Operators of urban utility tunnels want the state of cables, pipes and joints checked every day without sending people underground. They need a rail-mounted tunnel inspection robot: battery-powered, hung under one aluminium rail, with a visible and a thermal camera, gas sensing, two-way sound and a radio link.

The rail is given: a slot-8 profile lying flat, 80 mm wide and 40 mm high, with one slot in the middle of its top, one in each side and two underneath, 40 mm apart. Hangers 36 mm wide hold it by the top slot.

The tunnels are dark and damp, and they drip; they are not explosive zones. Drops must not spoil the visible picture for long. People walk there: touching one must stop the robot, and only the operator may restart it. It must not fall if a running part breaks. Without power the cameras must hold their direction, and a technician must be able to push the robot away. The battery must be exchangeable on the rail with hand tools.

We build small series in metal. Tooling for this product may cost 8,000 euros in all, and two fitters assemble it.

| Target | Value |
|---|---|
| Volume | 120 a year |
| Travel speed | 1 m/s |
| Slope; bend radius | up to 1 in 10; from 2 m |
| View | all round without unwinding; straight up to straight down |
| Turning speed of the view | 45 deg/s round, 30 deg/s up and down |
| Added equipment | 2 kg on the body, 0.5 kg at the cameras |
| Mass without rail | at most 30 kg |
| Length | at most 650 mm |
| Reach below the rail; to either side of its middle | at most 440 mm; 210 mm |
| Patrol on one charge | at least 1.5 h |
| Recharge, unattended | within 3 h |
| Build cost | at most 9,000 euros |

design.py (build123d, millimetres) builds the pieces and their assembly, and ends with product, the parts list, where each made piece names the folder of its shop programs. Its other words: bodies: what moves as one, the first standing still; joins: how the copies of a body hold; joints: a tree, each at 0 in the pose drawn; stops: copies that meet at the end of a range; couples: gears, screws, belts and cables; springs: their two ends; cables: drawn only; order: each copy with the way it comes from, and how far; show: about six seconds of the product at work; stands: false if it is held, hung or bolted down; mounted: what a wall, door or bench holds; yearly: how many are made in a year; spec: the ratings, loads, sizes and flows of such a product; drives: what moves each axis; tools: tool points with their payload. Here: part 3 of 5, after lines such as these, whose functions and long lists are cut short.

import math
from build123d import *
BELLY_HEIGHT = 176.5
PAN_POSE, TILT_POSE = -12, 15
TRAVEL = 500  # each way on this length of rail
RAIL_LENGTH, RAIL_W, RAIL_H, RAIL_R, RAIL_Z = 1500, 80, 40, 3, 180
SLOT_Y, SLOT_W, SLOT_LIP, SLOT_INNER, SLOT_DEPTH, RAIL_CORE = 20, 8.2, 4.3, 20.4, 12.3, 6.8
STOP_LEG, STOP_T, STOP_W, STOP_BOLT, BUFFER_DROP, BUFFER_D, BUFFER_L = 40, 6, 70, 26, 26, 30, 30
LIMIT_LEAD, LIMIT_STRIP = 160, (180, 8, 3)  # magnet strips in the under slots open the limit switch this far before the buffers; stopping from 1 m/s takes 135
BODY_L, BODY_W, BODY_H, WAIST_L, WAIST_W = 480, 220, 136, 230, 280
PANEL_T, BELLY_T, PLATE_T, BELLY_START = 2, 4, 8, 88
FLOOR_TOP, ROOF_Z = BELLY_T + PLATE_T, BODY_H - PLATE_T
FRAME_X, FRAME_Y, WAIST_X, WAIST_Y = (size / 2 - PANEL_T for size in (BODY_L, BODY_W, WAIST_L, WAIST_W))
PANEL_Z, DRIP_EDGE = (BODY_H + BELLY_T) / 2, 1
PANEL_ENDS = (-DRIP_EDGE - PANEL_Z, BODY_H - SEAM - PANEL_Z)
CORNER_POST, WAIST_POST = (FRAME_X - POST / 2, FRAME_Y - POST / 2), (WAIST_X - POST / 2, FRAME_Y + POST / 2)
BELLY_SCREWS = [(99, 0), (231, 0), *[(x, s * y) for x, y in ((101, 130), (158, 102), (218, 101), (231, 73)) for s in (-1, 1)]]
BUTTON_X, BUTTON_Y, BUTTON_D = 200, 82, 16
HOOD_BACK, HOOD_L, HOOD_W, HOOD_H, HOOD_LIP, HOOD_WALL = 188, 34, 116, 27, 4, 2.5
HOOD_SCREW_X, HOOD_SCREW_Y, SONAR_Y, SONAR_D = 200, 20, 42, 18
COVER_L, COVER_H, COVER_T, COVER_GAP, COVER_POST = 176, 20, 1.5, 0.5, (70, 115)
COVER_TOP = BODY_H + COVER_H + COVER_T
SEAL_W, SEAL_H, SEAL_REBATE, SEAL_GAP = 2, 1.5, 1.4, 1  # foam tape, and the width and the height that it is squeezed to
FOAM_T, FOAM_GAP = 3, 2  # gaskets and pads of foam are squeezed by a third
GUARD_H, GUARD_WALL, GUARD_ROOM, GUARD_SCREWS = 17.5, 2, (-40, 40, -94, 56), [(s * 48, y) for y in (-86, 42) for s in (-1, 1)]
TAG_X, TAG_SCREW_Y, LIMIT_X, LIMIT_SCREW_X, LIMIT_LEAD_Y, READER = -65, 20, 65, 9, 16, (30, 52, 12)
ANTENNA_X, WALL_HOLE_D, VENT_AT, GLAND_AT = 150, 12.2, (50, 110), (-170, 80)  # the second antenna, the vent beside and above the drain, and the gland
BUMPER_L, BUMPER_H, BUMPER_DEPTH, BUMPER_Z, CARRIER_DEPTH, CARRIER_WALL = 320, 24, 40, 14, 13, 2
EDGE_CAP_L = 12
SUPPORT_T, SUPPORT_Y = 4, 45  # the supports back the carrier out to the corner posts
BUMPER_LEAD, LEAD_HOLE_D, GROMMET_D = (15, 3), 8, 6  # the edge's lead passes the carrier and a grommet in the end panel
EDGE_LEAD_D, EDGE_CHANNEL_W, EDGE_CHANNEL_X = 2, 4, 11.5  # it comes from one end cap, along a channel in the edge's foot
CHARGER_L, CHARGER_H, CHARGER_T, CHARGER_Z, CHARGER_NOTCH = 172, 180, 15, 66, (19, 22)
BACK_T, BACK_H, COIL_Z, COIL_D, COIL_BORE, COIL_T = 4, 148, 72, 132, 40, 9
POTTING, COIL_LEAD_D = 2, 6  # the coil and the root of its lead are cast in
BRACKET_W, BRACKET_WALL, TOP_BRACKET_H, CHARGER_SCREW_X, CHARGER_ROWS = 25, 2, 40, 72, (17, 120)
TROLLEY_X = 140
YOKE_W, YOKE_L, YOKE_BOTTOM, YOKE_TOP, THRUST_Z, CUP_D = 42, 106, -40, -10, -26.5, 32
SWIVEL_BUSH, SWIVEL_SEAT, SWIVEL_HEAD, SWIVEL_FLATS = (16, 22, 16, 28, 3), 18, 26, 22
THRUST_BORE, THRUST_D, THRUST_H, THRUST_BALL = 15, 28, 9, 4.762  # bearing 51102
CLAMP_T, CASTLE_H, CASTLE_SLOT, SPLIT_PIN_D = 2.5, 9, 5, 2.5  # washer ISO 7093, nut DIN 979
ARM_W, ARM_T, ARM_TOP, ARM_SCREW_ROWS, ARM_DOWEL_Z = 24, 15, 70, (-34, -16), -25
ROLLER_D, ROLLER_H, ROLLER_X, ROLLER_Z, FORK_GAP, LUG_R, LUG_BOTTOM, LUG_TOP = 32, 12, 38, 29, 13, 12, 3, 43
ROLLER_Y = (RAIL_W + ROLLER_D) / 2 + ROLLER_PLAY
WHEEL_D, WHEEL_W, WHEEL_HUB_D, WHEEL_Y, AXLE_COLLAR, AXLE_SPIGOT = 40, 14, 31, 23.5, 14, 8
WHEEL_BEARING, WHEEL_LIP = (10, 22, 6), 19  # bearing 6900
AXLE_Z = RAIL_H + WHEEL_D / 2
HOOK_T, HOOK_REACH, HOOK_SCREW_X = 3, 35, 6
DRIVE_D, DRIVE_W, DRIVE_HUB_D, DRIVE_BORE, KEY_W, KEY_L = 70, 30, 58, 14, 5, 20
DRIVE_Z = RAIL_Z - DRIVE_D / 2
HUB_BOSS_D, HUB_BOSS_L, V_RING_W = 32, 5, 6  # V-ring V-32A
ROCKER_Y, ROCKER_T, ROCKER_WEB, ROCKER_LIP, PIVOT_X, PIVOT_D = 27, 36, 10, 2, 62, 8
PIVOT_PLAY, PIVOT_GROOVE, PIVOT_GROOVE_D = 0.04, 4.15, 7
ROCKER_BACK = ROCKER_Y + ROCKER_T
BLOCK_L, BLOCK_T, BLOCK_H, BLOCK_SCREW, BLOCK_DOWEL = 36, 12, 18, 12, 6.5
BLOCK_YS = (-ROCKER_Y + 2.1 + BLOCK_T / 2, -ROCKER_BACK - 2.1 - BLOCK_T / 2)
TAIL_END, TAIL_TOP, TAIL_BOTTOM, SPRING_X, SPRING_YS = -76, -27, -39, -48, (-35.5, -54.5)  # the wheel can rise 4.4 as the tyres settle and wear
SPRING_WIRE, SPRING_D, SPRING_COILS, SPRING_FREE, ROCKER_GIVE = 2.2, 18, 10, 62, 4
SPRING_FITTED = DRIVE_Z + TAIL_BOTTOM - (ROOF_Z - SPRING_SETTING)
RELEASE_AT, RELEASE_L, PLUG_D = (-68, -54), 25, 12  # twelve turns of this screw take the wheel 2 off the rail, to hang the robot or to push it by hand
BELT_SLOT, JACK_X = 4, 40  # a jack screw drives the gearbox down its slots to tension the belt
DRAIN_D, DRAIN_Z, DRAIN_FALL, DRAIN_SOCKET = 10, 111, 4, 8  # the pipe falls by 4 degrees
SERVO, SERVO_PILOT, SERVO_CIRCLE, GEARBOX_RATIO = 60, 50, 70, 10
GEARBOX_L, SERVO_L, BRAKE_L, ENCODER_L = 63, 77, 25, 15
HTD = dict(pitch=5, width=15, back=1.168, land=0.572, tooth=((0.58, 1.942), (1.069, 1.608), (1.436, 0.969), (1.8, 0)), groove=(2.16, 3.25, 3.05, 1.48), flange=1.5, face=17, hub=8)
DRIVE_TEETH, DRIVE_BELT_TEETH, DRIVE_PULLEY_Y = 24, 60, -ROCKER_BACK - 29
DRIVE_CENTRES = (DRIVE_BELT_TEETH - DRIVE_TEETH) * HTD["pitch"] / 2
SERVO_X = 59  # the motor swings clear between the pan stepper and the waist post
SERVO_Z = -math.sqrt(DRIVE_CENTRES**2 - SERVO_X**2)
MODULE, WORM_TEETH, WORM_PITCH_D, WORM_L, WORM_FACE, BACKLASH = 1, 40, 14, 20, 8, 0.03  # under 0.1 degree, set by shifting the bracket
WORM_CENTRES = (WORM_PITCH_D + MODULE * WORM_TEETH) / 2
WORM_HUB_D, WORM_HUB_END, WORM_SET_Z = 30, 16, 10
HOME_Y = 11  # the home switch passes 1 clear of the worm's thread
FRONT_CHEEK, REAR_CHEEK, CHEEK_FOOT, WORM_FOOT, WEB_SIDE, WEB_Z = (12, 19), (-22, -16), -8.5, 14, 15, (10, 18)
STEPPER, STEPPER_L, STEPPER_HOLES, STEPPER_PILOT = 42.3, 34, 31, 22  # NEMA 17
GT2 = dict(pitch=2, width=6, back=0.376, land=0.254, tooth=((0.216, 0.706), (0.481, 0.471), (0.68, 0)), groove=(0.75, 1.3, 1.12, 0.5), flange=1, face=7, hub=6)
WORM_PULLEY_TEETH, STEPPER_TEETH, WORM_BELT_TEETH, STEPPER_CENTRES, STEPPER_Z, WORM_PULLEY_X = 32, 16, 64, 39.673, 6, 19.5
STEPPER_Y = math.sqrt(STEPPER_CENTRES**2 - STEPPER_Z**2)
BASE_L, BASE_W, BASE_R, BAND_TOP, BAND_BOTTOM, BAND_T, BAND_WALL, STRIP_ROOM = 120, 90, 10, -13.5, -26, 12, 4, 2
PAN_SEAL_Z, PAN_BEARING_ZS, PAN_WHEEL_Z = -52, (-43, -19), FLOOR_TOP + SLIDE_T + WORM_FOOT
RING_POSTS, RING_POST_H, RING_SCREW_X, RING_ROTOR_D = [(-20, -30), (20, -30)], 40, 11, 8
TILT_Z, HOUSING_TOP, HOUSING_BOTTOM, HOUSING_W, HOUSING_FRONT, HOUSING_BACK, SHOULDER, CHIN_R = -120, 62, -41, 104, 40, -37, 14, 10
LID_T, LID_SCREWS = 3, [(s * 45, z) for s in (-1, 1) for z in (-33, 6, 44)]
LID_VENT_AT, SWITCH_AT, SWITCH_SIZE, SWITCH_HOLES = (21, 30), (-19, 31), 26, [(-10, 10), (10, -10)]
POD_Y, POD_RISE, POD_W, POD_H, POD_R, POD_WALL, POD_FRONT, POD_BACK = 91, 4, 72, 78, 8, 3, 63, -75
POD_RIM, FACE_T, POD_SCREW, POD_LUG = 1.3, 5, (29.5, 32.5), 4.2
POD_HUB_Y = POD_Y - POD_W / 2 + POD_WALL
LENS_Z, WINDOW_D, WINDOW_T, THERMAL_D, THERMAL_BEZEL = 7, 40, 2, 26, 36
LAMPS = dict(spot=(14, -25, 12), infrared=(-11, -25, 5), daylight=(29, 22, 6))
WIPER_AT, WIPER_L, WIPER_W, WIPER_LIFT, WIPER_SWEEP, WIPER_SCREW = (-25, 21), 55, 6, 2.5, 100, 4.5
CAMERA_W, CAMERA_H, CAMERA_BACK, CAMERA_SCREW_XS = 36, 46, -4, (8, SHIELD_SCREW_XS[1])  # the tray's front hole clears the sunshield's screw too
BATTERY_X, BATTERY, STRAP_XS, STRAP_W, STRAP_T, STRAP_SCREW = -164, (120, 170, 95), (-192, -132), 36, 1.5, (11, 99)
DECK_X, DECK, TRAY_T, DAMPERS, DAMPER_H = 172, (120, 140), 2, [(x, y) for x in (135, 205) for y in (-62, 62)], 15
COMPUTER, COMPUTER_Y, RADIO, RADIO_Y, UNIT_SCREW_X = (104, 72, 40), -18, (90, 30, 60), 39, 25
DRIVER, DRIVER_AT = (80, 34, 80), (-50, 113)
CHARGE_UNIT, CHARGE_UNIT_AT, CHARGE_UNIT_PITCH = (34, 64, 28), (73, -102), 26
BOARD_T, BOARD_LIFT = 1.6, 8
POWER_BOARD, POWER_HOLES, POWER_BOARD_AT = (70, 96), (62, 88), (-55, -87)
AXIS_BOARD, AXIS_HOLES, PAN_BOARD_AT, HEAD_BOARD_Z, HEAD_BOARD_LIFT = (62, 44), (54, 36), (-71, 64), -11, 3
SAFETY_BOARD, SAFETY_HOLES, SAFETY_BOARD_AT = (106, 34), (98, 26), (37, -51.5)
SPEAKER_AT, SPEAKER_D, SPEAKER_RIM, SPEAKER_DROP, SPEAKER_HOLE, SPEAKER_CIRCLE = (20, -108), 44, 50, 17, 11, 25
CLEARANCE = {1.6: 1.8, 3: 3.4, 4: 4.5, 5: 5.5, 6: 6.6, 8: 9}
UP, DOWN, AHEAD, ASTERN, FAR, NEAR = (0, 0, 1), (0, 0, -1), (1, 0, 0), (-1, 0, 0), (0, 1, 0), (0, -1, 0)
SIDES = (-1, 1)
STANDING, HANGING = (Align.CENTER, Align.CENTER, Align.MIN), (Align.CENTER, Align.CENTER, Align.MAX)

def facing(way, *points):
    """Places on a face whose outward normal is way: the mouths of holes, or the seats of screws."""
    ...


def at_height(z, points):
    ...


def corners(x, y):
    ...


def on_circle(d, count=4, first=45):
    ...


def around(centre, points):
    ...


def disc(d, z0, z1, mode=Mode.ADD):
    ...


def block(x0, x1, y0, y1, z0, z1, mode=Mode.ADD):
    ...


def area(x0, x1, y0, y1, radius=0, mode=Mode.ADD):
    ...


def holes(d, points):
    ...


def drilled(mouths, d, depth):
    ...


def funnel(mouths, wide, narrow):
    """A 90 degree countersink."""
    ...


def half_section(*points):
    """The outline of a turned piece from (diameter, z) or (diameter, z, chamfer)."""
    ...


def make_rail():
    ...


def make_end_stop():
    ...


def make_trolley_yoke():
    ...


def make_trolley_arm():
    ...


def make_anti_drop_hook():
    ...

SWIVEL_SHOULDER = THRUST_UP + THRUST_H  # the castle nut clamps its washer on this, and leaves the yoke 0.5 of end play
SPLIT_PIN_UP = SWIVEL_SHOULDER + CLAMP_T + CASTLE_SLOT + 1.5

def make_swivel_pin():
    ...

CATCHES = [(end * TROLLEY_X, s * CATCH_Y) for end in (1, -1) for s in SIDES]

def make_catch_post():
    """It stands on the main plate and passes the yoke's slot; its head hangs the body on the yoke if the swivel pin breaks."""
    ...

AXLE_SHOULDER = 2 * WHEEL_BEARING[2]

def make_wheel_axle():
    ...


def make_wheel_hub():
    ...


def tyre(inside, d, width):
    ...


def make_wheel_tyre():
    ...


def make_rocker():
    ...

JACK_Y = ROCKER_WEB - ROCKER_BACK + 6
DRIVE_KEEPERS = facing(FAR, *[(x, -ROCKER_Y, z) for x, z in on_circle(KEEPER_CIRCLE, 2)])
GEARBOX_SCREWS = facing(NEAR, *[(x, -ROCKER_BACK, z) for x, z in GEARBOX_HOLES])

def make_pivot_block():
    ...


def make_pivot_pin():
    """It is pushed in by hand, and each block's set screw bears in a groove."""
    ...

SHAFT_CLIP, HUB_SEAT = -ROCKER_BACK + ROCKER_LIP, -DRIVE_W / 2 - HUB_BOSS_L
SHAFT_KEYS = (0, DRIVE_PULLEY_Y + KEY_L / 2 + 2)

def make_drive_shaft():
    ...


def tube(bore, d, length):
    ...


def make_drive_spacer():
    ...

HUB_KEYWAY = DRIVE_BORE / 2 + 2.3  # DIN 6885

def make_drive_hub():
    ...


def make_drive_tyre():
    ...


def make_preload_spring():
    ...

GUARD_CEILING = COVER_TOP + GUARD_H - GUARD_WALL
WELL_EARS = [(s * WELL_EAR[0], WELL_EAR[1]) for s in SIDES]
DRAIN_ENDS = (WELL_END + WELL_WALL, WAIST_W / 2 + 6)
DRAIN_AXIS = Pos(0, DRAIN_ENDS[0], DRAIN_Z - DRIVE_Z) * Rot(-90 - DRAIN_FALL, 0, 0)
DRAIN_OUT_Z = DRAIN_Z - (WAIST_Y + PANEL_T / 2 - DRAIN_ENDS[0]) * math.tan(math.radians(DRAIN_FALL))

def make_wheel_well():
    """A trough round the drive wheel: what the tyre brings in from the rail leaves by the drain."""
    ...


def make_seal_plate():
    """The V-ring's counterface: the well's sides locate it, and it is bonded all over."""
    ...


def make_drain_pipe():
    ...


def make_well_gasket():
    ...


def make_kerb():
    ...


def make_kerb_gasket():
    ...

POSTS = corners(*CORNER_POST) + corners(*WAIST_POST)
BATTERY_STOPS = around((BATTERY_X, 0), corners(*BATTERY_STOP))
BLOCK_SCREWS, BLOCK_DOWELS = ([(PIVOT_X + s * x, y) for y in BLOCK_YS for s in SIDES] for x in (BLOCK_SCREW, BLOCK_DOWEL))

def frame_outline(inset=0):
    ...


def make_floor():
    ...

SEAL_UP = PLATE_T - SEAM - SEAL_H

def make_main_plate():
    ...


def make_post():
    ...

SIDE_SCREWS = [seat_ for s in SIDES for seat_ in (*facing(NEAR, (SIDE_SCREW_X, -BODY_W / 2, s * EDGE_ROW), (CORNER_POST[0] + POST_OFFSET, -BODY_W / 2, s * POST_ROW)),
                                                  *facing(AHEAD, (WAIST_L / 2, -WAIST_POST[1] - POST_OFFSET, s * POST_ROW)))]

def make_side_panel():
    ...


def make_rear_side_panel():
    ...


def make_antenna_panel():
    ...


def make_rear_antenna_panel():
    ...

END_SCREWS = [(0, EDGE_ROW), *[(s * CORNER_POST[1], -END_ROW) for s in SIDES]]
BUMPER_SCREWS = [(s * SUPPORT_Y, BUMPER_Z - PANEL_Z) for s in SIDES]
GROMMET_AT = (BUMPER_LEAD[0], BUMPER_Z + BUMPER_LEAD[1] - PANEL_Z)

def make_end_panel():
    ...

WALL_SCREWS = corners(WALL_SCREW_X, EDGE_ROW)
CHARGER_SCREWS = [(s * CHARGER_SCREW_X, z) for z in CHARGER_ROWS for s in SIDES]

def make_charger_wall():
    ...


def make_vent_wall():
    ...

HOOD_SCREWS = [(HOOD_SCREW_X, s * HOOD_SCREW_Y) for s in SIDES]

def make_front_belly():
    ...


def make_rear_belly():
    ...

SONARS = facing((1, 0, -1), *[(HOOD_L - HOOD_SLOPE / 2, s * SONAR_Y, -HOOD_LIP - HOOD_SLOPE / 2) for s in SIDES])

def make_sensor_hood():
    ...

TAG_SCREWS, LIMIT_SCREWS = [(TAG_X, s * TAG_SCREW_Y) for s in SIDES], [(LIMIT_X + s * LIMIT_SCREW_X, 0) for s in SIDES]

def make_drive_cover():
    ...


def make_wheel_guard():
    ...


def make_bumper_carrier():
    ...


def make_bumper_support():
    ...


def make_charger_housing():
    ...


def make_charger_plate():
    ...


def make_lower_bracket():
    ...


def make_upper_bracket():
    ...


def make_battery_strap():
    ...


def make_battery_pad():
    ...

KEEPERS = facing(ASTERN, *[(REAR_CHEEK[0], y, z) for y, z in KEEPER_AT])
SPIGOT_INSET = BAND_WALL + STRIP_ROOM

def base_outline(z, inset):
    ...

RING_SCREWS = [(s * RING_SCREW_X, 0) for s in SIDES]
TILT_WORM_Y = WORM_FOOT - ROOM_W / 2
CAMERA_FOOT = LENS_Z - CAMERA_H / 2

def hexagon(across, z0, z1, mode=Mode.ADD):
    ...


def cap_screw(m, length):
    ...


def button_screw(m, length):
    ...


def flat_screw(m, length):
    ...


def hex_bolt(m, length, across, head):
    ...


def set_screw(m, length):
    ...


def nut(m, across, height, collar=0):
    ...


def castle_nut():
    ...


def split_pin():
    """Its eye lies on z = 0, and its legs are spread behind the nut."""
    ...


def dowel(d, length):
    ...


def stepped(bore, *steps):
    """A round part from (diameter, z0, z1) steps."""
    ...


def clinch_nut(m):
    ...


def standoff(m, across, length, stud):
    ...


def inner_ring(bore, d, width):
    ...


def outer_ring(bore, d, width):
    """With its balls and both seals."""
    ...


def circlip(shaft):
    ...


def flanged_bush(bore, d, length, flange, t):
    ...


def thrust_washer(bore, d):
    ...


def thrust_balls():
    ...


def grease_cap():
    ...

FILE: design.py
def v_ring():
    """Its back lies on z = 0; the lip is drawn as fitted."""
    with BuildPart() as seal:
        revolve(half_section((HUB_BOSS_D, 0), (HUB_BOSS_D + 5, 0), (HUB_BOSS_D + 8, 3), (HUB_BOSS_D + 2.5, 3.5), (HUB_BOSS_D + 8, V_RING_W - 0.6), (HUB_BOSS_D + 8, V_RING_W),
                             (HUB_BOSS_D + 6.5, V_RING_W), (HUB_BOSS_D, 4.4)), Axis.Z)
    return seal.part


def frame_seal():
    with BuildPart() as seal:
        extrude(frame_outline(SEAL_REBATE - SEAL_W), amount=SEAL_H)
        extrude(frame_outline(SEAL_REBATE), amount=SEAL_H, mode=Mode.SUBTRACT)
    return seal.part


def seam_seal():
    """It sticks to the panel that covers the seam, whose inner face is z = 0."""
    with BuildPart() as tape:
        block(-SEAL_W / 2, SEAL_W / 2, *PANEL_ENDS, -SEAL_H, 0)
    return tape.part


def grommet(bore, hole, flange, t):
    return stepped(bore, (flange, -t, 0), (hole, 0, PANEL_T), (flange, PANEL_T, PANEL_T + t))


def lip_seal(shaft, d, width):
    with BuildPart() as seal:
        revolve(half_section((shaft + 1.5, 0), (d, 0), (d, width), (d - 2.4, width), (d - 2.4, 1.2), (shaft + 3.5, 1.2), (shaft + 3, width - 1), (shaft, width - 1), (shaft, width - 1.8)), Axis.Z)
    return seal.part


def parallel_key():
    with BuildPart() as key:
        with BuildSketch(Plane.YZ.offset(DRIVE_BORE / 2 - 3)):
            SlotOverall(KEY_L, KEY_W, rotation=90)
        extrude(amount=KEY_W)
    return key.part


def slot_nut():
    with BuildPart() as body:
        with BuildSketch(Plane.YZ):
            half = [(3.9, 1.2), (3.9, 0), (6.75, 0), (6.75, -4), (3.9, -6.4)]
            Polygon(*reversed(half), *[(-y, z) for y, z in half], align=None)
        extrude(amount=11, both=True)
        disc(6, -6.4, 1.2, Mode.SUBTRACT)
    return body.part


def pulley(belt, teeth, bore, hub_d, screw, keyway=0, first=0):
    depth, mouth, bottom, corner = belt["groove"]
    over, start = teeth * belt["pitch"] / math.pi - 2 * belt["land"], belt["hub"] + belt["flange"]
    with BuildSketch() as groove:
        Polygon((0.3, mouth / 2), (-depth, bottom / 2), (-depth, -bottom / 2), (0.3, -mouth / 2), align=None)
        fillet(groove.vertices().sort_by(Axis.X)[:2], corner)
    with BuildPart() as wheel:
        with BuildSketch(Plane.XY.offset(start)):
            Circle(over / 2)
            with PolarLocations(over / 2, teeth, start_angle=first):
                add(groove.sketch, mode=Mode.SUBTRACT)
        extrude(amount=belt["face"])
        disc(hub_d, 0, belt["hub"])
        for z in (belt["hub"], start + belt["face"]):
            disc(round(over + 3.3 * belt["flange"]), z, z + belt["flange"])
        disc(bore, 0, 2 * start + belt["face"], Mode.SUBTRACT)
        if keyway:
            block(0, keyway, -KEY_W / 2, KEY_W / 2, 0, 2 * start + belt["face"], Mode.SUBTRACT)
        drilled(facing(AHEAD, (hub_d / 2, 0, belt["hub"] / 2)), screw, hub_d / 2)
    return wheel.part


def belt_lay(belt, teeth, centres):
    """Both pitch radii, the slant of the straight runs, and their length."""
    r1, r2 = (n * belt["pitch"] / (2 * math.pi) for n in teeth)
    slant = math.asin((r1 - r2) / centres)
    return r1, r2, slant, centres * math.cos(slant)


def pulley_turns(belt, teeth, centres):
    """How far each pulley is turned for its grooves to take the belt's teeth."""
    r1, r2, slant, run = belt_lay(belt, teeth, centres)
    return [math.degrees(math.pi / 2 - slant + turn) % (360 / n) for n, turn in zip(teeth, (belt["pitch"] / 2 / r1, (run - belt["pitch"] / 2) / r2))]


def timing_belt(belt, count, teeth, centres):
    r1, r2, slant, run = belt_lay(belt, teeth, centres)
    wrap = r2 * (math.pi - 2 * slant)

    def point(s, h):
        if s < run:
            return (r1 + h) * math.sin(slant) + s * math.cos(slant), (r1 + h) * math.cos(slant) - s * math.sin(slant)
        if s < run + wrap:
            turn = math.pi / 2 - slant - (s - run) / r2
            return centres + (r2 + h) * math.cos(turn), (r2 + h) * math.sin(turn)
        if s < 2 * run + wrap:
            x, y = point(2 * run + wrap - s - 1e-9, h)
            return x, -y
        turn = slant - math.pi / 2 - (s - 2 * run - wrap) / r1
        return (r1 + h) * math.cos(turn), (r1 + h) * math.sin(turn)

    tooth = [(-u, h) for u, h in reversed(belt["tooth"])] + list(belt["tooth"])
    (x1, y1), (x2, y2) = point(0, belt["back"]), point(run, belt["back"])
    with BuildPart() as loop:
        with BuildSketch():
            with BuildLine():
                ThreePointArc((x1, y1), (-r1 - belt["back"], 0), (x1, -y1))
                Line((x1, -y1), (x2, -y2))
                ThreePointArc((x2, -y2), (centres + r2 + belt["back"], 0), (x2, y2))
                Line((x2, y2), (x1, y1))
            make_face()
            Polygon(*reversed([point((k + 0.5) * belt["pitch"] + u, -belt["land"] - h) for k in range(count) for u, h in tooth]), align=None, mode=Mode.SUBTRACT)
        extrude(amount=belt["width"] / 2, both=True)
    return loop.part


# ---------------------------------------------------------------- bought units

def square_body(side, corner, z0, z1):
    with BuildSketch(Plane.XY.offset(z0)) as section:
        Rectangle(side, side)
        chamfer(section.vertices(), corner)
    extrude(section.sketch, amount=z1 - z0)


SERVO_END = GEARBOX_L + SERVO_L
BRAKE_END = SERVO_END + BRAKE_L
POWER_SOCKET_Z, ENCODER_SOCKET_Z, SOCKET_X = SERVO_END - 22, BRAKE_END + 7, -SERVO / 2 - 8


def travel_gearbox():
    with BuildPart() as case:
        square_body(SERVO, 3, 0, 12)
        disc(SERVO - 1, 12, GEARBOX_L - 14)
        square_body(SERVO, 3, GEARBOX_L - 14, GEARBOX_L)
        disc(SERVO_PILOT, -3, 0)
        disc(DRIVE_BORE + 0.1, -3, GEARBOX_L, Mode.SUBTRACT)
        drilled(facing(DOWN, *at_height(0, on_circle(SERVO_CIRCLE))), 5, 10)
    return case.part


def travel_output():
    with BuildPart() as shaft:
        disc(DRIVE_BORE, DRIVE_PULLEY_Y + ROCKER_BACK - ROCKER_WEB, 30)
        with Locations((0, 0, SHAFT_KEYS[1] + ROCKER_BACK - ROCKER_WEB)):
            add(parallel_key())
    return shaft.part


def servo_section(z0, z1, corner, socket_z=None):
    with BuildPart() as case:
        square_body(SERVO, corner, z0, z1)
        disc(DRIVE_BORE + 0.1, z0, min(z1, BRAKE_END + 8), Mode.SUBTRACT)
        if socket_z:
            with Locations(*facing(ASTERN, (SOCKET_X, 0, socket_z))):
                disc(13, -8, 0)
    return case.part


def stepper_case():
    with BuildPart() as case:
        square_body(STEPPER, 4.5, -8, 0)
        square_body(STEPPER, 6, 9 - STEPPER_L, -8)
        square_body(STEPPER, 4.5, -STEPPER_L, 9 - STEPPER_L)
        disc(STEPPER_PILOT, 0, 2)
        block(-6, 6, -STEPPER / 2 - 3, 0, -STEPPER_L, 6 - STEPPER_L)  # socket
        disc(5.1, 4 - STEPPER_L, 2, Mode.SUBTRACT)
        drilled(facing(UP, *at_height(0, corners(STEPPER_HOLES / 2, STEPPER_HOLES / 2))), 3, 4.5)
    return case.part


def flatted_shaft(d, z0, z1, flat_from):
    with BuildPart() as shaft:
        disc(d, z0, z1)
        block(d / 2 - 0.5, d, -d, d, flat_from, z1, Mode.SUBTRACT)
    return shaft.part


def home_switch():
    with BuildPart() as switch:
        disc(4, WORM_HUB_D / 2 + 0.7 - WORM_CENTRES - WEB_Z[1], 0)
        hexagon(6, 0, 2)
    return switch.part


def slip_ring_stator():
    with BuildPart() as stator:
        with BuildSketch():
            RectangleRounded(2 * RING_SCREW_X + 8, 14, 3)
            holes(CLEARANCE[3], RING_SCREWS)
        extrude(amount=2)
        disc(12.5, -22, 0)
    return stator.part


def ethernet_switch():
    with BuildPart() as module:
        with BuildSketch():
            RectangleRounded(SWITCH_SIZE, SWITCH_SIZE, 1.5)
            holes(3.2, [(-x, y) for x, y in SWITCH_HOLES])
        extrude(amount=BOARD_T)
        block(-5, 5, -4, 4, BOARD_T, BOARD_T + 2.5)
        block(-SWITCH_SIZE / 2, 2, 7, SWITCH_SIZE / 2, BOARD_T, BOARD_T + 4.4)  # sockets
        block(-4, SWITCH_SIZE / 2, -SWITCH_SIZE / 2, -7, BOARD_T, BOARD_T + 4.4)
    return module.part


def magnet_strip():
    with BuildPart() as strip:
        Box(*LIMIT_STRIP, align=STANDING)
    return strip.part


def ring_nut():
    with BuildPart() as body:
        revolve(half_section((30, 0), (34, 0), (34, 0.8), (42, 0.8, 0.5), (42, 7, 0.5), (30, 7)), Axis.Z)
        with PolarLocations(21, 4):
            Box(4, 5, 20, mode=Mode.SUBTRACT)
    return body.part


def light_strip():
    x, y = BASE_L / 2 - SPIGOT_INSET, BASE_W / 2 - SPIGOT_INSET
    with BuildPart() as strip:
        extrude(base_outline(2, SPIGOT_INSET - 0.5), amount=8)
        with Locations(*[(7 * (k - 6.5), s * (y + 0.5), 6) for k in range(14) for s in SIDES]):
            Box(3.5, 2, 2.8)
        with Locations(*[(s * (x + 0.5), 7 * (k - 4.5), 6) for k in range(10) for s in SIDES]):
            Box(2, 3.5, 2.8)
        extrude(base_outline(0, SPIGOT_INSET), amount=12, mode=Mode.SUBTRACT)
    return strip.part


def wiper_motor():
    with BuildPart() as case:
        block(-5, 5, -6, 6, -30, 0)
        drilled(facing(UP, (0, 0, 0)), 3.1, 8)
        drilled(facing(UP, *[(0, s * WIPER_SCREW, 0) for s in SIDES]), 1.6, 2.6)
    return case.part


def spot_lamp():
    d = LAMPS["spot"][2]
    with BuildPart() as lamp:
        disc(d, -16, 0)
        funnel(facing(UP, (0, 0, 0)), d - 3, 4)  # its reflector
    return lamp.part


def camera(lens_d):
    front = POD_FRONT - FACE_T - 1
    with BuildPart() as unit:
        block(CAMERA_BACK, front - 9, -CAMERA_W / 2, CAMERA_W / 2, CAMERA_FOOT, CAMERA_FOOT + CAMERA_H)
        with Locations(*facing(AHEAD, (front, 0, LENS_Z))):
            disc(lens_d, -9, 0)
            disc(lens_d - 6, -2, 0, Mode.SUBTRACT)
            disc(lens_d - 14, -4, 0, Mode.SUBTRACT)
        block(CAMERA_BACK - 3, CAMERA_BACK, -16, 16, LENS_Z - 12, LENS_Z + 18)  # sockets
        drilled(facing(DOWN, *[(x, 0, CAMERA_FOOT) for x in CAMERA_SCREW_XS]), 3, 5)
    return unit.part


def boxed_unit(size, m, screws, sockets=(), fins=0):
    """A closed box with threads in its base; sockets are (way, point)."""
    with BuildPart() as unit:
        with BuildSketch():
            RectangleRounded(*size[:2], 3)
        extrude(amount=size[2])
        if fins:
            with Locations((0, 0, size[2])):
                with GridLocations(size[0] / (fins + 1), 0, fins, 1):
                    Box(size[0] / (2 * fins), size[1], 12, mode=Mode.SUBTRACT)
        for way, point in sockets:
            with Locations(*facing(way, point)):
                disc(11, 0, SOCKET_L)
        drilled(facing(DOWN, *at_height(0, screws)), m, 7)
    return unit.part


SOCKET_L = 4
UNIT_HOLES = [(s * UNIT_SCREW_X, 0) for s in SIDES]
COMPUTER_SOCKETS = [(ASTERN, (-COMPUTER[0] / 2, y, z)) for z in (10, 25) for y in (-26, -9, 9, 26)]
RADIO_SOCKETS = [(ASTERN, (-RADIO[0] / 2, 0, z)) for z in (18, 34, 50)] + [(UP, (x, 0, RADIO[2])) for x in (-22, 0)]
DRIVER_SOCKETS = [(NEAR, (x, -DRIVER[1] / 2, z)) for x, z in ((10, 66), (-26, 66), (-26, 50), (-10, 50), (24, 46))] + [(UP, (0, 0, DRIVER[2]))]
CHARGE_SOCKETS = [(ASTERN, (-CHARGE_UNIT[0] / 2, 20, 19)), (UP, (0, -10, CHARGE_UNIT[2])), (AHEAD, (CHARGE_UNIT[0] / 2, 22, 19))]


def battery():
    with BuildPart() as pack:
        Box(*BATTERY, align=STANDING)
        fillet(pack.edges().filter_by(Axis.X), 4)
        block(2 - BATTERY[0] / 2, 12 - BATTERY[0] / 2, -79, -61, BATTERY[2], BATTERY[2] + 16)  # power and data sockets, within reach of the open end
        block(2 - BATTERY[0] / 2, 12 - BATTERY[0] / 2, -55, -45, BATTERY[2], BATTERY[2] + 12)
    return pack.part


def edge_nose(plane, inset=0):
    with BuildSketch(plane) as nose:
        area(CARRIER_DEPTH, BUMPER_DEPTH - inset, inset - BUMPER_H / 2, BUMPER_H / 2 - inset)
        fillet(nose.vertices().group_by(Axis.X)[-1], 10 - inset)
        fillet(nose.vertices().group_by(Axis.X)[0], 2)
    return nose.sketch


def safety_edge():
    with BuildPart() as edge:
        extrude(edge_nose(Plane.XY), amount=BUMPER_L / 2, both=True)
        for s in SIDES:  # the seams of its end caps
            seam = Plane.XY.offset(s * (BUMPER_L / 2 - EDGE_CAP_L))
            extrude(edge_nose(seam), amount=0.3, both=True, mode=Mode.SUBTRACT)
            extrude(edge_nose(seam, 0.6), amount=0.3, both=True)
        with BuildSketch():
            area(6, CARRIER_DEPTH, -6.3, 6.3)
            area(5.2, CARRIER_DEPTH - CARRIER_WALL - 0.1, 3.2 - BUMPER_H / 2, BUMPER_H / 2 - 3.2, 0.5)
        extrude(amount=BUMPER_L / 2, both=True)
        block(5, EDGE_CHANNEL_X, *[BUMPER_LEAD[1] + s * EDGE_CHANNEL_W / 2 for s in SIDES], -BUMPER_L / 2, BUMPER_L / 2 - EDGE_CAP_L, Mode.SUBTRACT)  # open at the end that goes in first
    return edge.part


def coil_potting():
    with BuildPart() as resin:
        disc(COIL_D + 2 * POTTING, 0, COIL_T + POTTING)
        with Locations((0, 0, POTTING)):
            add(tube(COIL_BORE, COIL_D, COIL_T), mode=Mode.SUBTRACT)
        disc(COIL_LEAD_D, 0, COIL_T, Mode.SUBTRACT)
    return resin.part


def gas_probe():
    with BuildPart() as probe:
        disc(10, -18, -PLATE_T)
        disc(12, -PLATE_T, 0)
        hexagon(17, 0, 5)
        revolve(half_section((0, 5), (13, 5), (13, 9), (18, 9, 1), (18, 24, 2), (0, 24)), Axis.Z)
    return probe.part


def antenna():
    with BuildPart() as whip:
        disc(6, -9, 0)
        disc(11, 0, 16)
        with Locations(Pos(-8, 0, 16) * Rot(0, 90, 0)):
            disc(15, 0, 96)
    return whip.part


def sealed_plug(steps, bore=0):
    """An M12 fitting with its hexagon on z = 0."""
    with BuildPart() as fitting:
        disc(12, -8, 0)
        hexagon(15, 0, 3.5)
        for step in steps:
            disc(*step)
        if bore:
            disc(bore, -8, steps[-1][2], Mode.SUBTRACT)
    return fitting.part


def cable_gland(lead):
    return sealed_plug([(12, 3.5, 5.5), (16.7, 5.5, 17), (13, 17, 22)], bore=lead)


def damper():
    with BuildPart() as mount:
        disc(15, 0, DAMPER_H)
        disc(4, -7, 0)
        disc(4, DAMPER_H - 5, DAMPER_H, Mode.SUBTRACT)
    return mount.part


def o_ring(bore, cord):
    with BuildPart() as ring:
        Torus((bore + cord) / 2, cord / 2)
    return ring.part


# ---------------------------------------------------------------- places

def frame(origin, z_dir, x_dir):
    return Plane(origin=origin, x_dir=x_dir, z_dir=z_dir).location


def lift(z):
    return Pos(0, 0, z)


def each(frames, places):
    return [a * b for a in frames for b in places]


def at(frames, piece):
    return [place * piece for place in frames]


ROBOT = lift(BELLY_HEIGHT)
RAIL = ROBOT * lift(RAIL_Z)
HALF_TURNS = [Rot(0, 0, 0), Rot(0, 0, 180)]
FLIP = Rot(180, 0, 0)

STOP_X = TROLLEY_X + YOKE_W / 2 + TRAVEL + BUFFER_L
RAIL_ENDS = each([RAIL], HALF_TURNS)
STOP_BOLTS = each(RAIL_ENDS, [Pos(STOP_X + STOP_BOLT, s * SLOT_Y, 0) * FLIP for s in SIDES])
BUFFERS = each(RAIL_ENDS, facing(ASTERN, (STOP_X, 0, -BUFFER_DROP)))
LIMIT_STRIPS = [RAIL * Pos(LIMIT_X + s * (TRAVEL - LIMIT_LEAD + LIMIT_STRIP[0] / 2), s * SLOT_Y, 0) for s in (1, -1)]

TROLLEYS = [RAIL * Pos(s * TROLLEY_X, 0, 0) for s in (1, -1)]
SWIVELS = each(TROLLEYS, [lift(ROOF_Z - RAIL_Z)])
ARMS = each(TROLLEYS, HALF_TURNS)
WHEELS = each(ARMS, facing(FAR, (0, WHEEL_Y, AXLE_Z)))
WHEEL_BEARINGS = each(WHEELS, [lift(0), lift(AXLE_SHOULDER / 2)])
ROLLERS = each(ARMS, [Pos(s * ROLLER_X, ROLLER_Y, ROLLER_Z) for s in SIDES])

DRIVE = ROBOT * lift(DRIVE_Z)
DRIVE_BELT = DRIVE * frame((0, 0, 0), FAR, (SERVO_X, 0, SERVO_Z))
DRIVE_AXLE, DRIVE_OUTPUT = (DRIVE_BELT * Pos(x, 0, 0) * Rot(0, 0, turn) for x, turn in zip((0, DRIVE_CENTRES), pulley_turns(HTD, (DRIVE_TEETH, DRIVE_TEETH), DRIVE_CENTRES)))
DRIVE_PULLEYS = each([DRIVE_AXLE, DRIVE_OUTPUT], [lift(DRIVE_PULLEY_Y)])
DRIVE_BEARINGS = each([DRIVE_AXLE], [lift(SHAFT_CLIP), lift(-ROCKER_Y - 9)])
GEARBOX = DRIVE * frame((SERVO_X, ROCKER_WEB - ROCKER_BACK, SERVO_Z), FAR, AHEAD)
SPRING_SEATS = [DRIVE * Pos(SPRING_X, y, TAIL_BOTTOM - SPRING_FITTED) for y in SPRING_YS]
PIVOT = DRIVE * frame((PIVOT_X, sum(BLOCK_YS) / 2, 0), FAR, AHEAD)
RELEASE = ROBOT * Pos(*RELEASE_AT, ROOF_Z + RELEASE_L)

FLOOR, DECK_LEVEL, ROOF = (ROBOT * lift(z) for z in (BELLY_T, FLOOR_TOP, BODY_H))
QUARTERS = each([ROBOT * lift(PANEL_Z)], [Rot(0, 0, 0), Rot(0, 180, 0), FLIP, Rot(0, 0, 180)])
ENDS = each([ROBOT], HALF_TURNS)

END_PANELS = each(ENDS, [frame((FRAME_X, 0, PANEL_Z), AHEAD, FAR)])
WALLS = each(ENDS, [frame((0, -WAIST_Y, PANEL_Z), NEAR, AHEAD)])
CARRIERS = each(ENDS, [frame((BODY_L / 2 + SUPPORT_T, 0, BUMPER_Z), NEAR, AHEAD)])
HOODS = each(ENDS, [Pos(HOOD_BACK, 0, 0)])
CHARGER = WALLS[0] * lift(PANEL_T + BRACKET_W)
COIL, COIL_GLAND = CHARGER * Pos(0, COIL_Z - PANEL_Z, BACK_T), WALLS[0] * Pos(0, COIL_Z - PANEL_Z, PANEL_T)
SEAMS = [panel * Pos(s * (length - SEAL_W) / 2, 0, 0) for panels, length in ((END_PANELS, BODY_W), (WALLS, WAIST_L)) for panel in panels for s in SIDES]
BUTTONS = each([ROBOT], facing(DOWN, *[(BUTTON_X, s * BUTTON_Y, 0) for s in SIDES]))
ANTENNAS = [ROBOT * frame((s * ANTENNA_X, BODY_W / 2, PANEL_Z), FAR, DOWN) for s in (1, -1)]
SPEAKER = FLOOR * Pos(*SPEAKER_AT, 0)
TRAY = DECK_LEVEL * Pos(DECK_X, 0, DAMPER_H)
COMPUTER_PLACE, RADIO_PLACE = (TRAY * Pos(0, y, TRAY_T) for y in (COMPUTER_Y, RADIO_Y))
DRIVER_PLACE, CHARGE_PLACE = (DECK_LEVEL * Pos(*p, 0) for p in (DRIVER_AT, CHARGE_UNIT_AT))
BATTERY_PLACE = DECK_LEVEL * Pos(BATTERY_X, 0, 0)
POWER_PLACE, SAFETY_PLACE = (DECK_LEVEL * Pos(*p, BOARD_LIFT) for p in (POWER_BOARD_AT, SAFETY_BOARD_AT))
PAN_BOARD = DECK_LEVEL * Pos(*PAN_BOARD_AT, BOARD_LIFT) * Rot(0, 0, -90)
RING_PLATE = DECK_LEVEL * lift(RING_POST_H)

PAN = ROBOT * Rot(0, 0, PAN_POSE)
HOUSING = PAN * lift(TILT_Z)
TILT = HOUSING * Rot(0, TILT_POSE, 0)
LID = HOUSING * frame((HOUSING_BACK, 0, 0), ASTERN, NEAR)
HEAD_BOARD, SWITCH_PLACE = (LID * Pos(*p, -HEAD_BOARD_LIFT) * Rot(0, 180, 0) for p in ((0, HEAD_BOARD_Z), SWITCH_AT))
VENTS = [WALLS[1] * Pos(VENT_AT[0], VENT_AT[1] - PANEL_Z, PANEL_T), LID * Pos(*LID_VENT_AT, LID_T)]
TILT_ENDS = [TILT * frame((0, 0, 0), (0, s, 0), ASTERN) for s in SIDES]
PODS = [TILT * Pos(0, s * POD_Y, POD_RISE) for s in SIDES]
POD_HUBS = each(TILT_ENDS, [lift(POD_HUB_Y)])
FACES, CAPS = each(PODS, [frame((POD_FRONT, 0, 0), AHEAD, FAR)]), each(PODS, [frame((POD_BACK, 0, 0), ASTERN, NEAR)])
WIPER = FACES[0] * Pos(*WIPER_AT, 0)

WORM_DRIVES = [ROBOT * frame((0, WORM_CENTRES, PAN_WHEEL_Z), FAR, ASTERN), HOUSING * Pos(0, TILT_WORM_Y, WORM_CENTRES)]
WORM_BELTS = each(WORM_DRIVES, [frame((0, 0, 0), AHEAD, (0, STEPPER_Y, STEPPER_Z))])
WORM_PULLEYS = (WORM_PULLEY_TEETH, STEPPER_TEETH)
WORM_PULLEY_TURN, STEPPER_TURN = pulley_turns(GT2, WORM_PULLEYS, STEPPER_CENTRES)


def worm_turn(pose):
    """The worm's angle that meshes with its wheel in that pose."""
    return -90 - math.degrees(math.asin(STEPPER_Z / STEPPER_CENTRES)) - WORM_TEETH * pose


WORM_PULLEY_FIRST = (WORM_PULLEY_TURN - worm_turn(PAN_POSE)) % (360 / WORM_PULLEY_TEETH)
WORMS = [belt * Rot(0, 0, worm_turn(pose)) for belt, pose in zip(WORM_BELTS, (PAN_POSE, TILT_POSE))]
WORM_WHEELS = [drive * frame((0, 0, -WORM_CENTRES), FAR, ASTERN) * Rot(0, 0, pose) for drive, pose in zip(WORM_DRIVES, (PAN_POSE, TILT_POSE))]
STEPPERS = each(WORM_DRIVES, [frame((FRONT_CHEEK[0], STEPPER_Y, STEPPER_Z), AHEAD, FAR)])
STEPPER_SHAFTS = each(WORM_BELTS, [Pos(STEPPER_CENTRES, 0, 0) * Rot(0, 0, STEPPER_TURN)])
KEEPER_SEATS = each(WORM_DRIVES, KEEPERS) + each([DRIVE], DRIVE_KEEPERS)
HOME_SWITCHES = each(WORM_DRIVES, [Pos(0, HOME_Y, WEB_Z[1])])

if __name__ == "__main__":
    panel_screw, m3x10, m4x8, m4x10 = button_screw(3, 8), button_screw(3, 10), button_screw(4, 8), button_screw(4, 10)
    m3x6, post_screw, m3_nut = button_screw(3, 6), flat_screw(5, 16), clinch_nut(3)
    pulley_screw_z = WORM_PULLEY_X + GT2["hub"] / 2
    assembly = Compound(children=[
        RAIL * lift(RAIL_H / 2) * make_rail(),  # Rail-1
        *at(each(RAIL_ENDS, [frame((STOP_X, 0, 0), FAR, AHEAD)]), make_end_stop()),  # End stop
        *at(each(STOP_BOLTS, [lift(-SLOT_LIP)]), slot_nut()),  # Slot nut
        *at(each(STOP_BOLTS, [lift(STOP_T)]), cap_screw(6, 16)),  # Stop screw
        *at(BUFFERS, stepped(0, (8, -20, 0), (BUFFER_D, 0, BUFFER_L))),  # Buffer
        *at(each(BUFFERS, [lift(-STOP_T) * FLIP]), nut(8, 13, 6.8)),  # Buffer nut
        *at(LIMIT_STRIPS, magnet_strip()),  # Limit magnet

        *at(TROLLEYS, make_trolley_yoke()),  # Trolley yoke
        *at(each(TROLLEYS, [lift(YOKE_BOTTOM) * FLIP]), flanged_bush(*SWIVEL_BUSH)),  # Swivel bush
        *at(each(TROLLEYS, [lift(THRUST_Z)]), thrust_washer(THRUST_BORE + 1, THRUST_D)),  # Thrust race
        *at(each(TROLLEYS, [lift(THRUST_Z + THRUST_H / 2)]), thrust_balls()),  # Thrust balls
        *at(each(TROLLEYS, [lift(THRUST_Z + THRUST_H) * FLIP]), thrust_washer(THRUST_BORE, THRUST_D - 0.2)),  # Thrust washer
        *at(SWIVELS, make_swivel_pin()),  # Swivel pin
        *at(each(SWIVELS, [lift(SWIVEL_SHOULDER)]), tube(10.5, 30, CLAMP_T)),  # Swivel washer
        *at(each(SWIVELS, [lift(SWIVEL_SHOULDER + CLAMP_T)]), castle_nut()),  # Swivel nut
        *at(each(SWIVELS, [frame((0, 8, SPLIT_PIN_UP), FAR, AHEAD)]), split_pin()),  # Split pin
        *at(each(TROLLEYS, [lift(YOKE_TOP)]), grease_cap()),  # Swivel cap
        *at([ROOF * Pos(*p, 0) for p in CATCHES], make_catch_post()),  # Catch post
        *at(each([ROBOT], facing(DOWN, *at_height(ROOF_Z, CATCHES))), post_screw),  # Catch screw
        *at(ARMS, make_trolley_arm()),  # Trolley arm
        *at(each(ARMS, facing(FAR, *[(0, YOKE_L / 2 + ARM_T, z) for z in ARM_SCREW_ROWS])), cap_screw(5, 25)),  # Arm screw
        *at(each(ARMS, facing(FAR, (0, YOKE_L / 2 - 7, ARM_DOWEL_Z))), dowel(4, 20)),  # Arm dowel
        *at(ARMS, make_anti_drop_hook()),  # Anti-drop hook
        *at(each(ARMS, facing(NEAR, *[(s * HOOK_SCREW_X, YOKE_L / 2 - HOOK_T, 0) for s in SIDES])), m4x10),  # Hook screw
        *at(WHEELS, make_wheel_axle()),  # Wheel axle
        *at(each(ARMS, facing(FAR, (0, YOKE_L / 2 + ARM_T, AXLE_Z))), button_screw(5, 16)),  # Axle screw
        *at(each(WHEELS, [lift(-1)]), circlip(10)),  # Axle circlip
        *at(WHEELS, make_wheel_hub()),  # Wheel hub
        *at(WHEELS, make_wheel_tyre()),  # Wheel tyre
        *at(WHEEL_BEARINGS, inner_ring(*WHEEL_BEARING)),  # Wheel bearing inner
        *at(WHEEL_BEARINGS, outer_ring(*WHEEL_BEARING)),  # Wheel bearing outer
        WHEELS[2] * lift(WHEEL_W) * tube(WHEEL_LIP, 30, 2),  # Odometer ring-1
        WHEELS[2] * lift(WHEEL_W + 2.5) * tube(AXLE_COLLAR + 0.05, 30, 4.5),  # Odometer reader-1
        *at(each(ROLLERS, [lift(-FORK_GAP / 2)]), tube(6.05, 10, FORK_GAP)),  # Roller inner
        *at(each(ROLLERS, [lift(-ROLLER_H / 2)]), tyre([(10.1, 0), (10.1, ROLLER_H)], ROLLER_D, ROLLER_H)),  # Guide roller
        *at(each(ROLLERS, [lift(LUG_BOTTOM - ROLLER_Z) * FLIP]), cap_screw(6, 40)),  # Roller screw

        DRIVE * make_rocker(),  # Rocker-1
        *at(each([DRIVE], facing(FAR, (PIVOT_X, -ROCKER_Y, 0)) + facing(NEAR, (PIVOT_X, -ROCKER_BACK, 0))), flanged_bush(PIVOT_D, 12, 12, 16, 2)),  # Pivot bush
        *at([ROOF * Pos(PIVOT_X, y, 0) for y in BLOCK_YS], make_pivot_block()),  # Pivot block
        *at(each([ROOF], facing(UP, *at_height(BLOCK_H - 5, BLOCK_SCREWS))), cap_screw(4, 20)),  # Block screw
        *at(each([ROOF], facing(UP, *at_height(-5, BLOCK_DOWELS))), dowel(3, 10)),  # Block dowel
        PIVOT * make_pivot_pin(),  # Pivot pin-1
        *at([DRIVE * Pos(PIVOT_X, y, PIVOT_GROOVE_D / 2 + 6) for y in BLOCK_YS], set_screw(4, 6)),  # Pivot set screw
        RELEASE * set_screw(8, RELEASE_L),  # Release screw-1
        *at([ROOF * Pos(SPRING_X, y, 0) for y in SPRING_YS], hex_bolt(6, 80, 10, 4)),  # Spring screw
        *at(SPRING_SEATS, make_preload_spring()),  # Preload spring
        *at(SPRING_SEATS, tube(6.2, 13, SPRING_FITTED - ROCKER_GIVE)),  # Spring sleeve
        *at(each(SPRING_SEATS, [lift(-1.6)]), tube(6.4, 18, 1.6)),  # Spring washer
        *at(each(SPRING_SEATS, [lift(-1.6) * FLIP]), nut(6, 10, 5.2, 1.8)),  # Spring nut
        *at(DRIVE_BEARINGS, inner_ring(15, 32, 9)),  # Drive bearing inner
        *at(DRIVE_BEARINGS, outer_ring(15, 32, 9)),  # Drive bearing outer
        DRIVE_BEARINGS[0] * lift(9) * make_drive_spacer(),  # Drive spacer-1
        DRIVE_AXLE * make_drive_shaft(),  # Drive shaft-1
        DRIVE_AXLE * lift(SHAFT_CLIP - 1) * circlip(15),  # Drive circlip-1
        *at([DRIVE_AXLE * lift(z) for z in SHAFT_KEYS], parallel_key()),  # Drive key
        DRIVE_AXLE * lift(-DRIVE_W / 2) * make_drive_hub(),  # Drive hub-1
        DRIVE_AXLE * lift(-DRIVE_W / 2) * make_drive_tyre(),  # Drive tyre-1
        DRIVE_AXLE * lift(-DRIVE_W / 2) * FLIP * v_ring(),  # Well seal-1
        DRIVE_AXLE * lift(DRIVE_W / 2) * tube(5.3, 20, 1.5),  # Drive washer-1
        DRIVE_AXLE * lift(DRIVE_W / 2 + 1.5) * button_screw(5, 12),  # Drive screw-1
        *at(DRIVE_PULLEYS, pulley(HTD, DRIVE_TEETH, DRIVE_BORE, 30, 5, HUB_KEYWAY)),  # Drive pulley
        *at(each(DRIVE_PULLEYS, facing(AHEAD, (DRIVE_BORE / 2 + 8, 0, HTD["hub"] / 2))), set_screw(5, 6)),  # Drive pulley screw
        DRIVE_BELT * lift(DRIVE_PULLEY_Y + HTD["hub"] + HTD["flange"] + HTD["face"] / 2) * timing_belt(HTD, DRIVE_BELT_TEETH, (DRIVE_TEETH, DRIVE_TEETH), DRIVE_CENTRES),  # Drive belt-1
        GEARBOX * travel_gearbox(),  # Travel gearbox-1
        DRIVE_OUTPUT * lift(ROCKER_WEB - ROCKER_BACK) * travel_output(),  # Travel output-1
        GEARBOX * stepped(0, (DRIVE_BORE, 30.5, BRAKE_END + 7.5)),  # Travel rotor-1
        GEARBOX * servo_section(GEARBOX_L, SERVO_END, 7, POWER_SOCKET_Z),  # Travel motor-1
        GEARBOX * servo_section(SERVO_END, BRAKE_END, 9),  # Travel brake-1
        GEARBOX * servo_section(BRAKE_END, BRAKE_END + ENCODER_L, 12, ENCODER_SOCKET_Z),  # Travel encoder-1
        *at(each([DRIVE], GEARBOX_SCREWS), tube(5.3, 10, 1)),  # Gearbox washer
        *at(each(each([DRIVE], GEARBOX_SCREWS), [lift(1)]), cap_screw(5, 20)),  # Gearbox screw
        DRIVE * Pos(JACK_X, JACK_Y, SERVO_Z + SERVO / 2 + 16) * set_screw(5, 16),  # Jack screw-1
        DRIVE * make_wheel_well(),  # Wheel well-1
        DRIVE * make_seal_plate(),  # Seal plate-1
        *at(each([ROBOT], facing(UP, *at_height(ROOF_Z, WELL_EARS))), stepped(3, (4, -5, 0))),  # Well insert
        *at(each([ROOF], facing(UP, *at_height(0, WELL_EARS))), button_screw(3, 12)),  # Well screw
        DRIVE * DRAIN_AXIS * make_drain_pipe(),  # Drain pipe-1
        *at([DRIVE * frame((0, DRAIN_ENDS[0], 0), FAR, AHEAD), ROBOT * Pos(*RELEASE_AT, COVER_TOP)], stepped(0, (PLUG_D, -4, 0), (PLUG_D + 4, 0, 1.5))),  # Blanking plug

        FLOOR * make_floor(),  # Floor-1
        ROBOT * lift(ROOF_Z) * make_main_plate(),  # Main plate-1
        ROBOT * lift(ROOF_Z + SEAL_UP) * frame_seal(),  # Roof seal-1
        FLOOR * lift(SEAL_GAP - SEAL_H) * frame_seal(),  # Floor seal-1
        *at(SEAMS, seam_seal()),  # Seam seal
        *at(each(QUARTERS, [Pos(CORNER_POST[0], -CORNER_POST[1], 0), Pos(WAIST_POST[0], -WAIST_POST[1], 0) * Rot(0, 0, 90) * Rot(0, 180, 0)]), make_post()),  # Post
        *at(each([FLOOR], facing(DOWN, *at_height(0, POSTS))), post_screw),  # Floor screw
        *at(each([ROOF], facing(UP, *at_height(0, POSTS))), post_screw),  # Roof screw
        ENDS[0] * lift(PANEL_Z) * make_side_panel(),  # Side panel-1
        ENDS[0] * lift(PANEL_Z) * make_rear_side_panel(),  # Rear side panel-1
        ENDS[1] * lift(PANEL_Z) * make_antenna_panel(),  # Antenna panel-1
        ENDS[1] * lift(PANEL_Z) * make_rear_antenna_panel(),  # Rear antenna panel-1
        *at(each(QUARTERS, SIDE_SCREWS), panel_screw),  # Side screw
        *at(ANTENNAS, antenna()),  # Antenna
        *at(each(ANTENNAS, [lift(-PANEL_T) * FLIP]), nut(6, 10, 5.2)),  # Antenna nut
        *at(END_PANELS, make_end_panel()),  # End panel
        *at(each(END_PANELS, facing(UP, *at_height(PANEL_T, END_SCREWS))), panel_screw),  # End screw
        *at(each(END_PANELS, facing(DOWN, *at_height(0, BUMPER_SCREWS))), clinch_nut(5)),  # Bumper nut
        *at(each(END_PANELS, [Pos(*p, PANEL_T) * turn for p, turn in zip(BUMPER_SCREWS, reversed(HALF_TURNS))]), make_bumper_support()),  # Bumper support
        *at(CARRIERS, make_bumper_carrier()),  # Bumper carrier
        *at(each(CARRIERS, facing(AHEAD, *[(5, 0, s * SUPPORT_Y) for s in SIDES])), post_screw),  # Bumper screw
        *at(each(END_PANELS, [Pos(*GROMMET_AT, 0)]), grommet(EDGE_LEAD_D, GROMMET_D, GROMMET_D + 3, 1.5)),  # Edge grommet
        *at(CARRIERS, safety_edge()),  # Safety edge
        WALLS[0] * make_charger_wall(),  # Charger wall-1
        WALLS[1] * make_vent_wall(),  # Vent wall-1
        *at(each(WALLS, facing(UP, *at_height(PANEL_T, WALL_SCREWS))), panel_screw),  # Wall screw
        COIL_GLAND * cable_gland(COIL_LEAD_D),  # Coil gland-1
        COIL_GLAND * lift(-PANEL_T) * FLIP * nut(12, 15, 3),  # Coil gland nut-1
        WALLS[1] * Pos(0, DRAIN_OUT_Z - PANEL_Z, 0) * grommet(DRAIN_D, DRAIN_D + 4, DRAIN_D + 8, 2),  # Drain grommet-1
        *at(VENTS, sealed_plug([(15, 3.5, 7)])),  # Vent
        *at([place * lift(-t) * FLIP for place, t in zip(VENTS, (PANEL_T, LID_T))], nut(12, 15, 3)),  # Vent nut
        ROBOT * Pos(0, -(WAIST_W + BRACKET_W) / 2, CHARGER_ROWS[0]) * make_lower_bracket(),  # Lower bracket-1
        ROBOT * Pos(0, -(WAIST_W + BRACKET_W) / 2, CHARGER_ROWS[1] + TOP_BRACKET_H / 4) * make_upper_bracket(),  # Upper bracket-1
        CHARGER * Pos(0, COIL_Z - PANEL_Z, 0) * make_charger_plate(),  # Charger plate-1
        CHARGER * Pos(0, CHARGER_Z - PANEL_Z, BACK_T) * make_charger_housing(),  # Charger housing-1
        COIL * lift(POTTING) * tube(COIL_BORE, COIL_D, COIL_T),  # Receiver coil-1
        COIL * coil_potting(),  # Coil potting-1
        *at(each(WALLS[:1], facing(DOWN, *at_height(0, around((0, -PANEL_Z), CHARGER_SCREWS)))), button_screw(4, 40)),  # Charger screw
        ENDS[0] * make_front_belly(),  # Front belly-1
        ENDS[1] * make_rear_belly(),  # Rear belly-1
        *at(each(ENDS, facing(DOWN, *at_height(0, BELLY_SCREWS))), m3x10),  # Belly screw
        *at(HOODS, make_sensor_hood()),  # Sensor hood
        *at(each(ENDS, facing(UP, *at_height(0, HOOD_SCREWS))), stepped(3, (4, -5, 0))),  # Hood insert
        *at(each(ENDS, facing(UP, *at_height(BELLY_T, HOOD_SCREWS))), m3x10),  # Hood screw
        *at(each(HOODS, SONARS), stepped(0, (SONAR_D, -14, 0), (SONAR_D + 4, 0, 1.5), (SONAR_D - 4, 1.5, 2))),  # Ultrasonic sensor
        BUTTONS[0] * stepped(0, (14, -32, -12), (BUTTON_D, -12, 0), (22, 0, 7)),  # Stop button-1
        BUTTONS[0] * stepped(0, (17, 7, 11), (13, 11, 12)),  # Stop button cap-1
        BUTTONS[1] * stepped(0, (14, -28, -12), (BUTTON_D, -12, 0), (18, 0, 2), (12, 2, 4)),  # Power button-1
        *at(each(BUTTONS, [lift(-BELLY_T) * FLIP]), nut(BUTTON_D, 19, 3)),  # Button nut
        *at(each([ROOF], facing(UP, *at_height(0, corners(*COVER_POST)))), standoff(4, 7, COVER_H, 8)),  # Cover post
        ROOF * make_kerb(),  # Kerb-1
        ROOF * lift(COVER_H - FOAM_GAP) * make_kerb_gasket(),  # Kerb gasket-1
        ROOF * make_drive_cover(),  # Drive cover-1
        *at(each([ROBOT], facing(UP, *at_height(COVER_TOP, corners(*COVER_POST)))), m4x8),  # Cover screw
        *at(each([ROOF], facing(DOWN, *at_height(COVER_H, GUARD_SCREWS))), m3_nut),  # Guard nut
        ROBOT * lift(COVER_TOP) * make_wheel_guard(),  # Wheel guard-1
        ROBOT * lift(GUARD_CEILING - FOAM_T) * make_well_gasket(),  # Well gasket-1
        *at(each([ROBOT], facing(UP, *at_height(COVER_TOP + GUARD_H, GUARD_SCREWS))), button_screw(3, 20)),  # Guard screw
        ROBOT * Pos(TAG_X, 0, COVER_TOP) * boxed_unit(READER, 3, around((-TAG_X, 0), TAG_SCREWS)),  # Tag reader-1
        *at(each([ROOF], facing(DOWN, *at_height(COVER_H, TAG_SCREWS))), m3x6),  # Tag screw
        ROBOT * Pos(LIMIT_X, 0, COVER_TOP) * boxed_unit(READER, 3, around((-LIMIT_X, 0), LIMIT_SCREWS)),  # Limit switch-1
        *at(each([ROOF], facing(DOWN, *at_height(COVER_H, LIMIT_SCREWS))), m3x6),  # Limit screw
        ROOF * Pos(*GLAND_AT, 0) * cable_gland(4),  # Gland-1

        *at([DECK_LEVEL * Pos(x, 0, BATTERY[2] + FOAM_GAP - FOAM_T) for x in STRAP_XS], make_battery_pad()),  # Battery pad
        *at(each([DECK_LEVEL], facing(UP, *at_height(0, BATTERY_STOPS))), standoff(4, 7, COVER_H, 8)),  # Battery stop
        BATTERY_PLACE * battery(),  # Battery-1
        *at([DECK_LEVEL * Pos(x, 0, 0) for x in STRAP_XS], make_battery_strap()),  # Battery strap
